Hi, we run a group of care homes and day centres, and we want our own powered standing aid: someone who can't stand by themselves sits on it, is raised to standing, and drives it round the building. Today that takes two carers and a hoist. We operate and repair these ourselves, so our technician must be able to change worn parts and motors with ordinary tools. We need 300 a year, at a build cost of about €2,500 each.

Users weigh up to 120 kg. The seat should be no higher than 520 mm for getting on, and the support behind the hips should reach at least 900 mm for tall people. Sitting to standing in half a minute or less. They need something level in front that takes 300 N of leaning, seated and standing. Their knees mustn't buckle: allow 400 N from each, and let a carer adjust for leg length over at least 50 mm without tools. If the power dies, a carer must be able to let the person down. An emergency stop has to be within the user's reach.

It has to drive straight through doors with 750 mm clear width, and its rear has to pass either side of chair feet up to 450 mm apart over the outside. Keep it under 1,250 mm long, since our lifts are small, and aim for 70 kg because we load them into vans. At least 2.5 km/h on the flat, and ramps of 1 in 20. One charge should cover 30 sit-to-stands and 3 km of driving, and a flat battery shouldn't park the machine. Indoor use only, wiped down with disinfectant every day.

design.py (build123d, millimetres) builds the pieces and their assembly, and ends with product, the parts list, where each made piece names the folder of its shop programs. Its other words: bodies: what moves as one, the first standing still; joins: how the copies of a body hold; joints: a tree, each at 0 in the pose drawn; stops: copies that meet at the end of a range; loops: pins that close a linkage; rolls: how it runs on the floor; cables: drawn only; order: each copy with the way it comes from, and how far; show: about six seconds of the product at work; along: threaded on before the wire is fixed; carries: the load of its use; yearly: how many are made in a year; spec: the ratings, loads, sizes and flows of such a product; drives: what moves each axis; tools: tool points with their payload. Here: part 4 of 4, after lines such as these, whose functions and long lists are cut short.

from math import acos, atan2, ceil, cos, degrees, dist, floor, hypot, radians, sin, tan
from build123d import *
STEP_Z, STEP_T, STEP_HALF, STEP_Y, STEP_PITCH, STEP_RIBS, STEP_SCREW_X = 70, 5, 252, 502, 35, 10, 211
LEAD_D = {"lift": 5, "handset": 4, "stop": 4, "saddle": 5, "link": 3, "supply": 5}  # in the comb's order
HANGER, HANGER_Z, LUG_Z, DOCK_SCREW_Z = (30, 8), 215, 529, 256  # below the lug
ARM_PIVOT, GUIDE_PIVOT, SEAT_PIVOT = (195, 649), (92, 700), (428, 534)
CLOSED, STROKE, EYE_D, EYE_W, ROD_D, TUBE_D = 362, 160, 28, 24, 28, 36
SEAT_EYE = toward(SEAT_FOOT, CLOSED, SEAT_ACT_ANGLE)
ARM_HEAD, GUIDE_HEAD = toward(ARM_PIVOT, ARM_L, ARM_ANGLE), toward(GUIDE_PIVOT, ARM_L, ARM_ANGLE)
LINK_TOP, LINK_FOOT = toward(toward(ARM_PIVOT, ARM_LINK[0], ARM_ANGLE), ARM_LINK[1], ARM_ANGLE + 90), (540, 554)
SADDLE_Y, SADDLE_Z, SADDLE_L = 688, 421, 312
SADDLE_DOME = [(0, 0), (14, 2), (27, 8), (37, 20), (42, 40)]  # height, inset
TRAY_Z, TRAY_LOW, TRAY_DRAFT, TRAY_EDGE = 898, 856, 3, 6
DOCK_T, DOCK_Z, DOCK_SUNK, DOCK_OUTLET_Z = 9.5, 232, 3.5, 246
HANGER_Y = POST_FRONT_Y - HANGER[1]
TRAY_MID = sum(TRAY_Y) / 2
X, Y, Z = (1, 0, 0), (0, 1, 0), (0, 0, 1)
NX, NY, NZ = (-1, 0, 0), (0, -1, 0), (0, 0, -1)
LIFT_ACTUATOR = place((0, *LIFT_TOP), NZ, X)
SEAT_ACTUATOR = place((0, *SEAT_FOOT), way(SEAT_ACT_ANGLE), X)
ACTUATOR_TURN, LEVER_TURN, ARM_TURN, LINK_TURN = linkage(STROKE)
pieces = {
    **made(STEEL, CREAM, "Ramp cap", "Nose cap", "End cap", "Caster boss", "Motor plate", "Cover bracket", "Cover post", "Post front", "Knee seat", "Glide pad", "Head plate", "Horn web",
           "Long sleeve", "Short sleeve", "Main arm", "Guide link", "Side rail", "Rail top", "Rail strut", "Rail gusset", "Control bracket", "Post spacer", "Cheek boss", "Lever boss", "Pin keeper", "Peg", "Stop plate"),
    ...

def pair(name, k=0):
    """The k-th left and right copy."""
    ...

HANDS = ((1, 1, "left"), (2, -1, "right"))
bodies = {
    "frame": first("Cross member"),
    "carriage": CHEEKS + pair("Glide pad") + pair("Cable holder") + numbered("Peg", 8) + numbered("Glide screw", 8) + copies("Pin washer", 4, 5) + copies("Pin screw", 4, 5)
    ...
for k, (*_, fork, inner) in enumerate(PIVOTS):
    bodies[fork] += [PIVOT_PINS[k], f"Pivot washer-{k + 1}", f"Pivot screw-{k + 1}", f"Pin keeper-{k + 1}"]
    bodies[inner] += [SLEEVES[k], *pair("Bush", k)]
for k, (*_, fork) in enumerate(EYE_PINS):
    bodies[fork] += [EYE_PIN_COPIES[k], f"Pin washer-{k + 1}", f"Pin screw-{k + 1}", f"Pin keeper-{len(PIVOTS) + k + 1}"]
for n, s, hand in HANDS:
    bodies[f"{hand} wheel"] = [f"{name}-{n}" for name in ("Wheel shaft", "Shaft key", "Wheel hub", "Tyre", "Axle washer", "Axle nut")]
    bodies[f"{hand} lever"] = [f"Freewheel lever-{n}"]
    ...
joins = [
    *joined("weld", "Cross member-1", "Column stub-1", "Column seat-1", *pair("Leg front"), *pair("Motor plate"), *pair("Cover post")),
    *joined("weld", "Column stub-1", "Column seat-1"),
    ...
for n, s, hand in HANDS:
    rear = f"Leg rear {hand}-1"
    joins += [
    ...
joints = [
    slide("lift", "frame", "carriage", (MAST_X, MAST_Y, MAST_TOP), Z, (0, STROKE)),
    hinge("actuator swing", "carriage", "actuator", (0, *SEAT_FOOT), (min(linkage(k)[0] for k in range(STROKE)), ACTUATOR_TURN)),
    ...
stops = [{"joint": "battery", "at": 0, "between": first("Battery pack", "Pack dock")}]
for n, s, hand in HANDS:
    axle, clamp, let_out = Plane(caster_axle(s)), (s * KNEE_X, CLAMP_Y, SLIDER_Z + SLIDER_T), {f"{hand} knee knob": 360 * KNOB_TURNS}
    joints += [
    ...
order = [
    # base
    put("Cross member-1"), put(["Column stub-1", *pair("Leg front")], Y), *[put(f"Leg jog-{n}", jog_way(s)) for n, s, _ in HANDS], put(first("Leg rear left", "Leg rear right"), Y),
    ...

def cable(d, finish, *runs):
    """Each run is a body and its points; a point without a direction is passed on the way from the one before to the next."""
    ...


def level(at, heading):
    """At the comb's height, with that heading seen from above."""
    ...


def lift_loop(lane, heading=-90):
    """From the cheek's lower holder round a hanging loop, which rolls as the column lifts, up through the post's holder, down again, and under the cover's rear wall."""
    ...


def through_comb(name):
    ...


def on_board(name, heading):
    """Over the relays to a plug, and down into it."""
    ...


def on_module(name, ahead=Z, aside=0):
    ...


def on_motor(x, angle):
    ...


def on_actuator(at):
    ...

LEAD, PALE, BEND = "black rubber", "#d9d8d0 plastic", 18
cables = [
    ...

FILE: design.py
    # lift lead
    cable(LEAD_D["lift"], LEAD, ("carriage", on_actuator(LIFT_ACTUATOR), ((-62, 128, 464), (0, 1, -0.3)), (-44, 205, 420), ((-40, 255, 330), NZ)), *lift_loop(0),
          ("frame", *through_comb("lift"), level((-30, 45.5), 0), *on_board("lift", -45))),
    # saddle lead
    cable(LEAD_D["saddle"], LEAD, ("actuator", on_actuator(SEAT_ACTUATOR), ((-61, 388, 262), (0, -0.3, 1))), ("carriage", ((-61, 290, 335), NY), ((-61, 255, 305), NZ)), *lift_loop(3, -112),
          ("frame", level((-82, 112), -90), *through_comb("saddle"), *on_board("saddle", 0))),
    # link lead
    cable(LEAD_D["link"], LEAD, ("frame", on_module("link"), (-138, 80, 186), ((-126, 34, 190), NY), ((-120, -5, 150), NZ), ((-100, -10, 126), X),
                                 (-68, -18, 124), (-60, -46, 102), (-70, -48, 80), (-78, -25, 87), (-92, -14, 112), ((-107, 14, 132), Y), level((-106, 70), 90), level((-92, 84), 0),
                                 *through_comb("link"), *on_board("link", 0))),
    # supply lead
    cable(LEAD_D["supply"], LEAD, ("frame", on_module("battery", aside=7), ((-104, 104, 178), (1, -0.5, 0)), ((-86, 85, 156), NZ), *through_comb("supply"), *on_board("supply", -60))),
    # battery lead
    cable(7, LEAD, ("frame", ((-HANGER[0] / 2, HANGER_Y - DOCK_T / 2, DOCK_OUTLET_Z), NX), ((-42, 67, 214), NZ), ((-70, 70, 186), (-1, 0.3, 0)), ((-103, 87, 183), (-1, 0.5, -0.1)), on_module("battery", NZ, -7))),
    # motor leads
    cable(6, LEAD, ("frame", on_module("right motor"), ((-228, 98, 180), (-1, -0.6, 0)), on_motor(-250, 22))),
    cable(6, LEAD, ("frame", on_module("left motor"), (-160, 80, 190), ((-148, 34, 195), NY), ((-144, -6, 152), NZ), ((-146, -9, 126), (0.1, -0.2, -1)), ((-126, -14, 101), (1, 0, -0.35)),
                    (-96, -14, 96), (-23, -12, 104), (67, -12, 122), (110, -12, 121), ((170, -6, 100), (1, 0.2, -0.2)), on_motor(198, 235))),
]

USER_N = 1180  # a user of 120 kg
LIFT_N = 2800  # the user, 300 N of carriage, and the guide's friction under their 910 N m, taken at 0.2; greased it is less, and the carriage sinks by its load

product = {
    "name": "Powered standing mobility aid",
    "yearly": 300,
    "pieces": pieces,
    "bodies": bodies,
    "joins": joins,
    "joints": joints,
    "stops": stops,
    "loops": [
        {"between": ["actuator rod", "saddle"], "at": [0, *SEAT_EYE], "axis": X},
        {"between": ["link", "saddle"], "at": [0, *LINK_FOOT], "axis": X},
        {"between": ["guide", "tray"], "at": [0, *GUIDE_HEAD], "axis": X},
    ],
    "drives": [
        # An actuator has no brake: its screw locks itself
        {"joint": "lift", "by": ["Actuator tube-1", "Actuator rod-1"], "rated": 6000, "peak": 6000, "speed": 8, "brake": True},
        {"joint": "stand", "by": ["Actuator tube-2", "Actuator rod-2"], "rated": 6000, "peak": 6000, "speed": 8, "brake": True},
        # The motors could run at 125 rpm; the power module holds them to 75 (2.9 km/h) and to 20 A.
        *[{"joint": f"{hand} wheel", "by": [f"{hand.title()} gearmotor-1", f"Wheel shaft-{n}"], "rated": 8.9, "peak": 24, "speed": 450, "brake": True} for n, _, hand in HANDS],
    ],
    "tools": [{"on": "Saddle-1", "at": [0, SADDLE_Y + SADDLE_L / 2, SADDLE_Z + SADDLE_DOME[-1][0]], "payload_kg": 120}],
    "rolls": {"along": NY, "wheels": [["left wheel", "Tyre-1"], ["right wheel", "Tyre-2"], ["left caster wheel", "Caster tyre-1"], ["right caster wheel", "Caster tyre-3"]]},
    "carries": [{"on": ["Saddle-1"], "newtons": USER_N}],
    "cables": cables,
    "order": order,
    "show": [
        {"move": {"stand": STROKE}, "seconds": 2},
        {"move": {"lift": STROKE}, "seconds": 1},
        {"move": {"roll": 500, "joystick.tilt": 12}, "seconds": 1.5},
        {"move": {"lift": 0, "stand": 0, "joystick.tilt": 0}, "seconds": 2},
    ],
    "spec": {
        "grams": 70000,
        "volts": 24,
        "work": [
            {"drive": "stand", "by": "motor", "out": "saddle lever", "travel": floor(LEVER_TURN), "newtons": USER_N * (SADDLE_Y + SADDLE_L / 2 - SEAT_PIVOT[0]), "rated": 6000},
            {"drive": "lift", "by": "motor", "out": "lift", "travel": STROKE, "newtons": LIFT_N, "rated": 6000},
        ],
        "loads": [
            {"on": "Footplate-1", "newtons": USER_N, "at": [0, 350, STEP_Z]},
            {"on": "Tray-1", "newtons": 300, "at": [0, TRAY_MID, TRAY_Z]},
            *[{"on": knee, "newtons": 400, "way": list(NY)} for knee in pair("Knee pad")],
        ],
    },
}
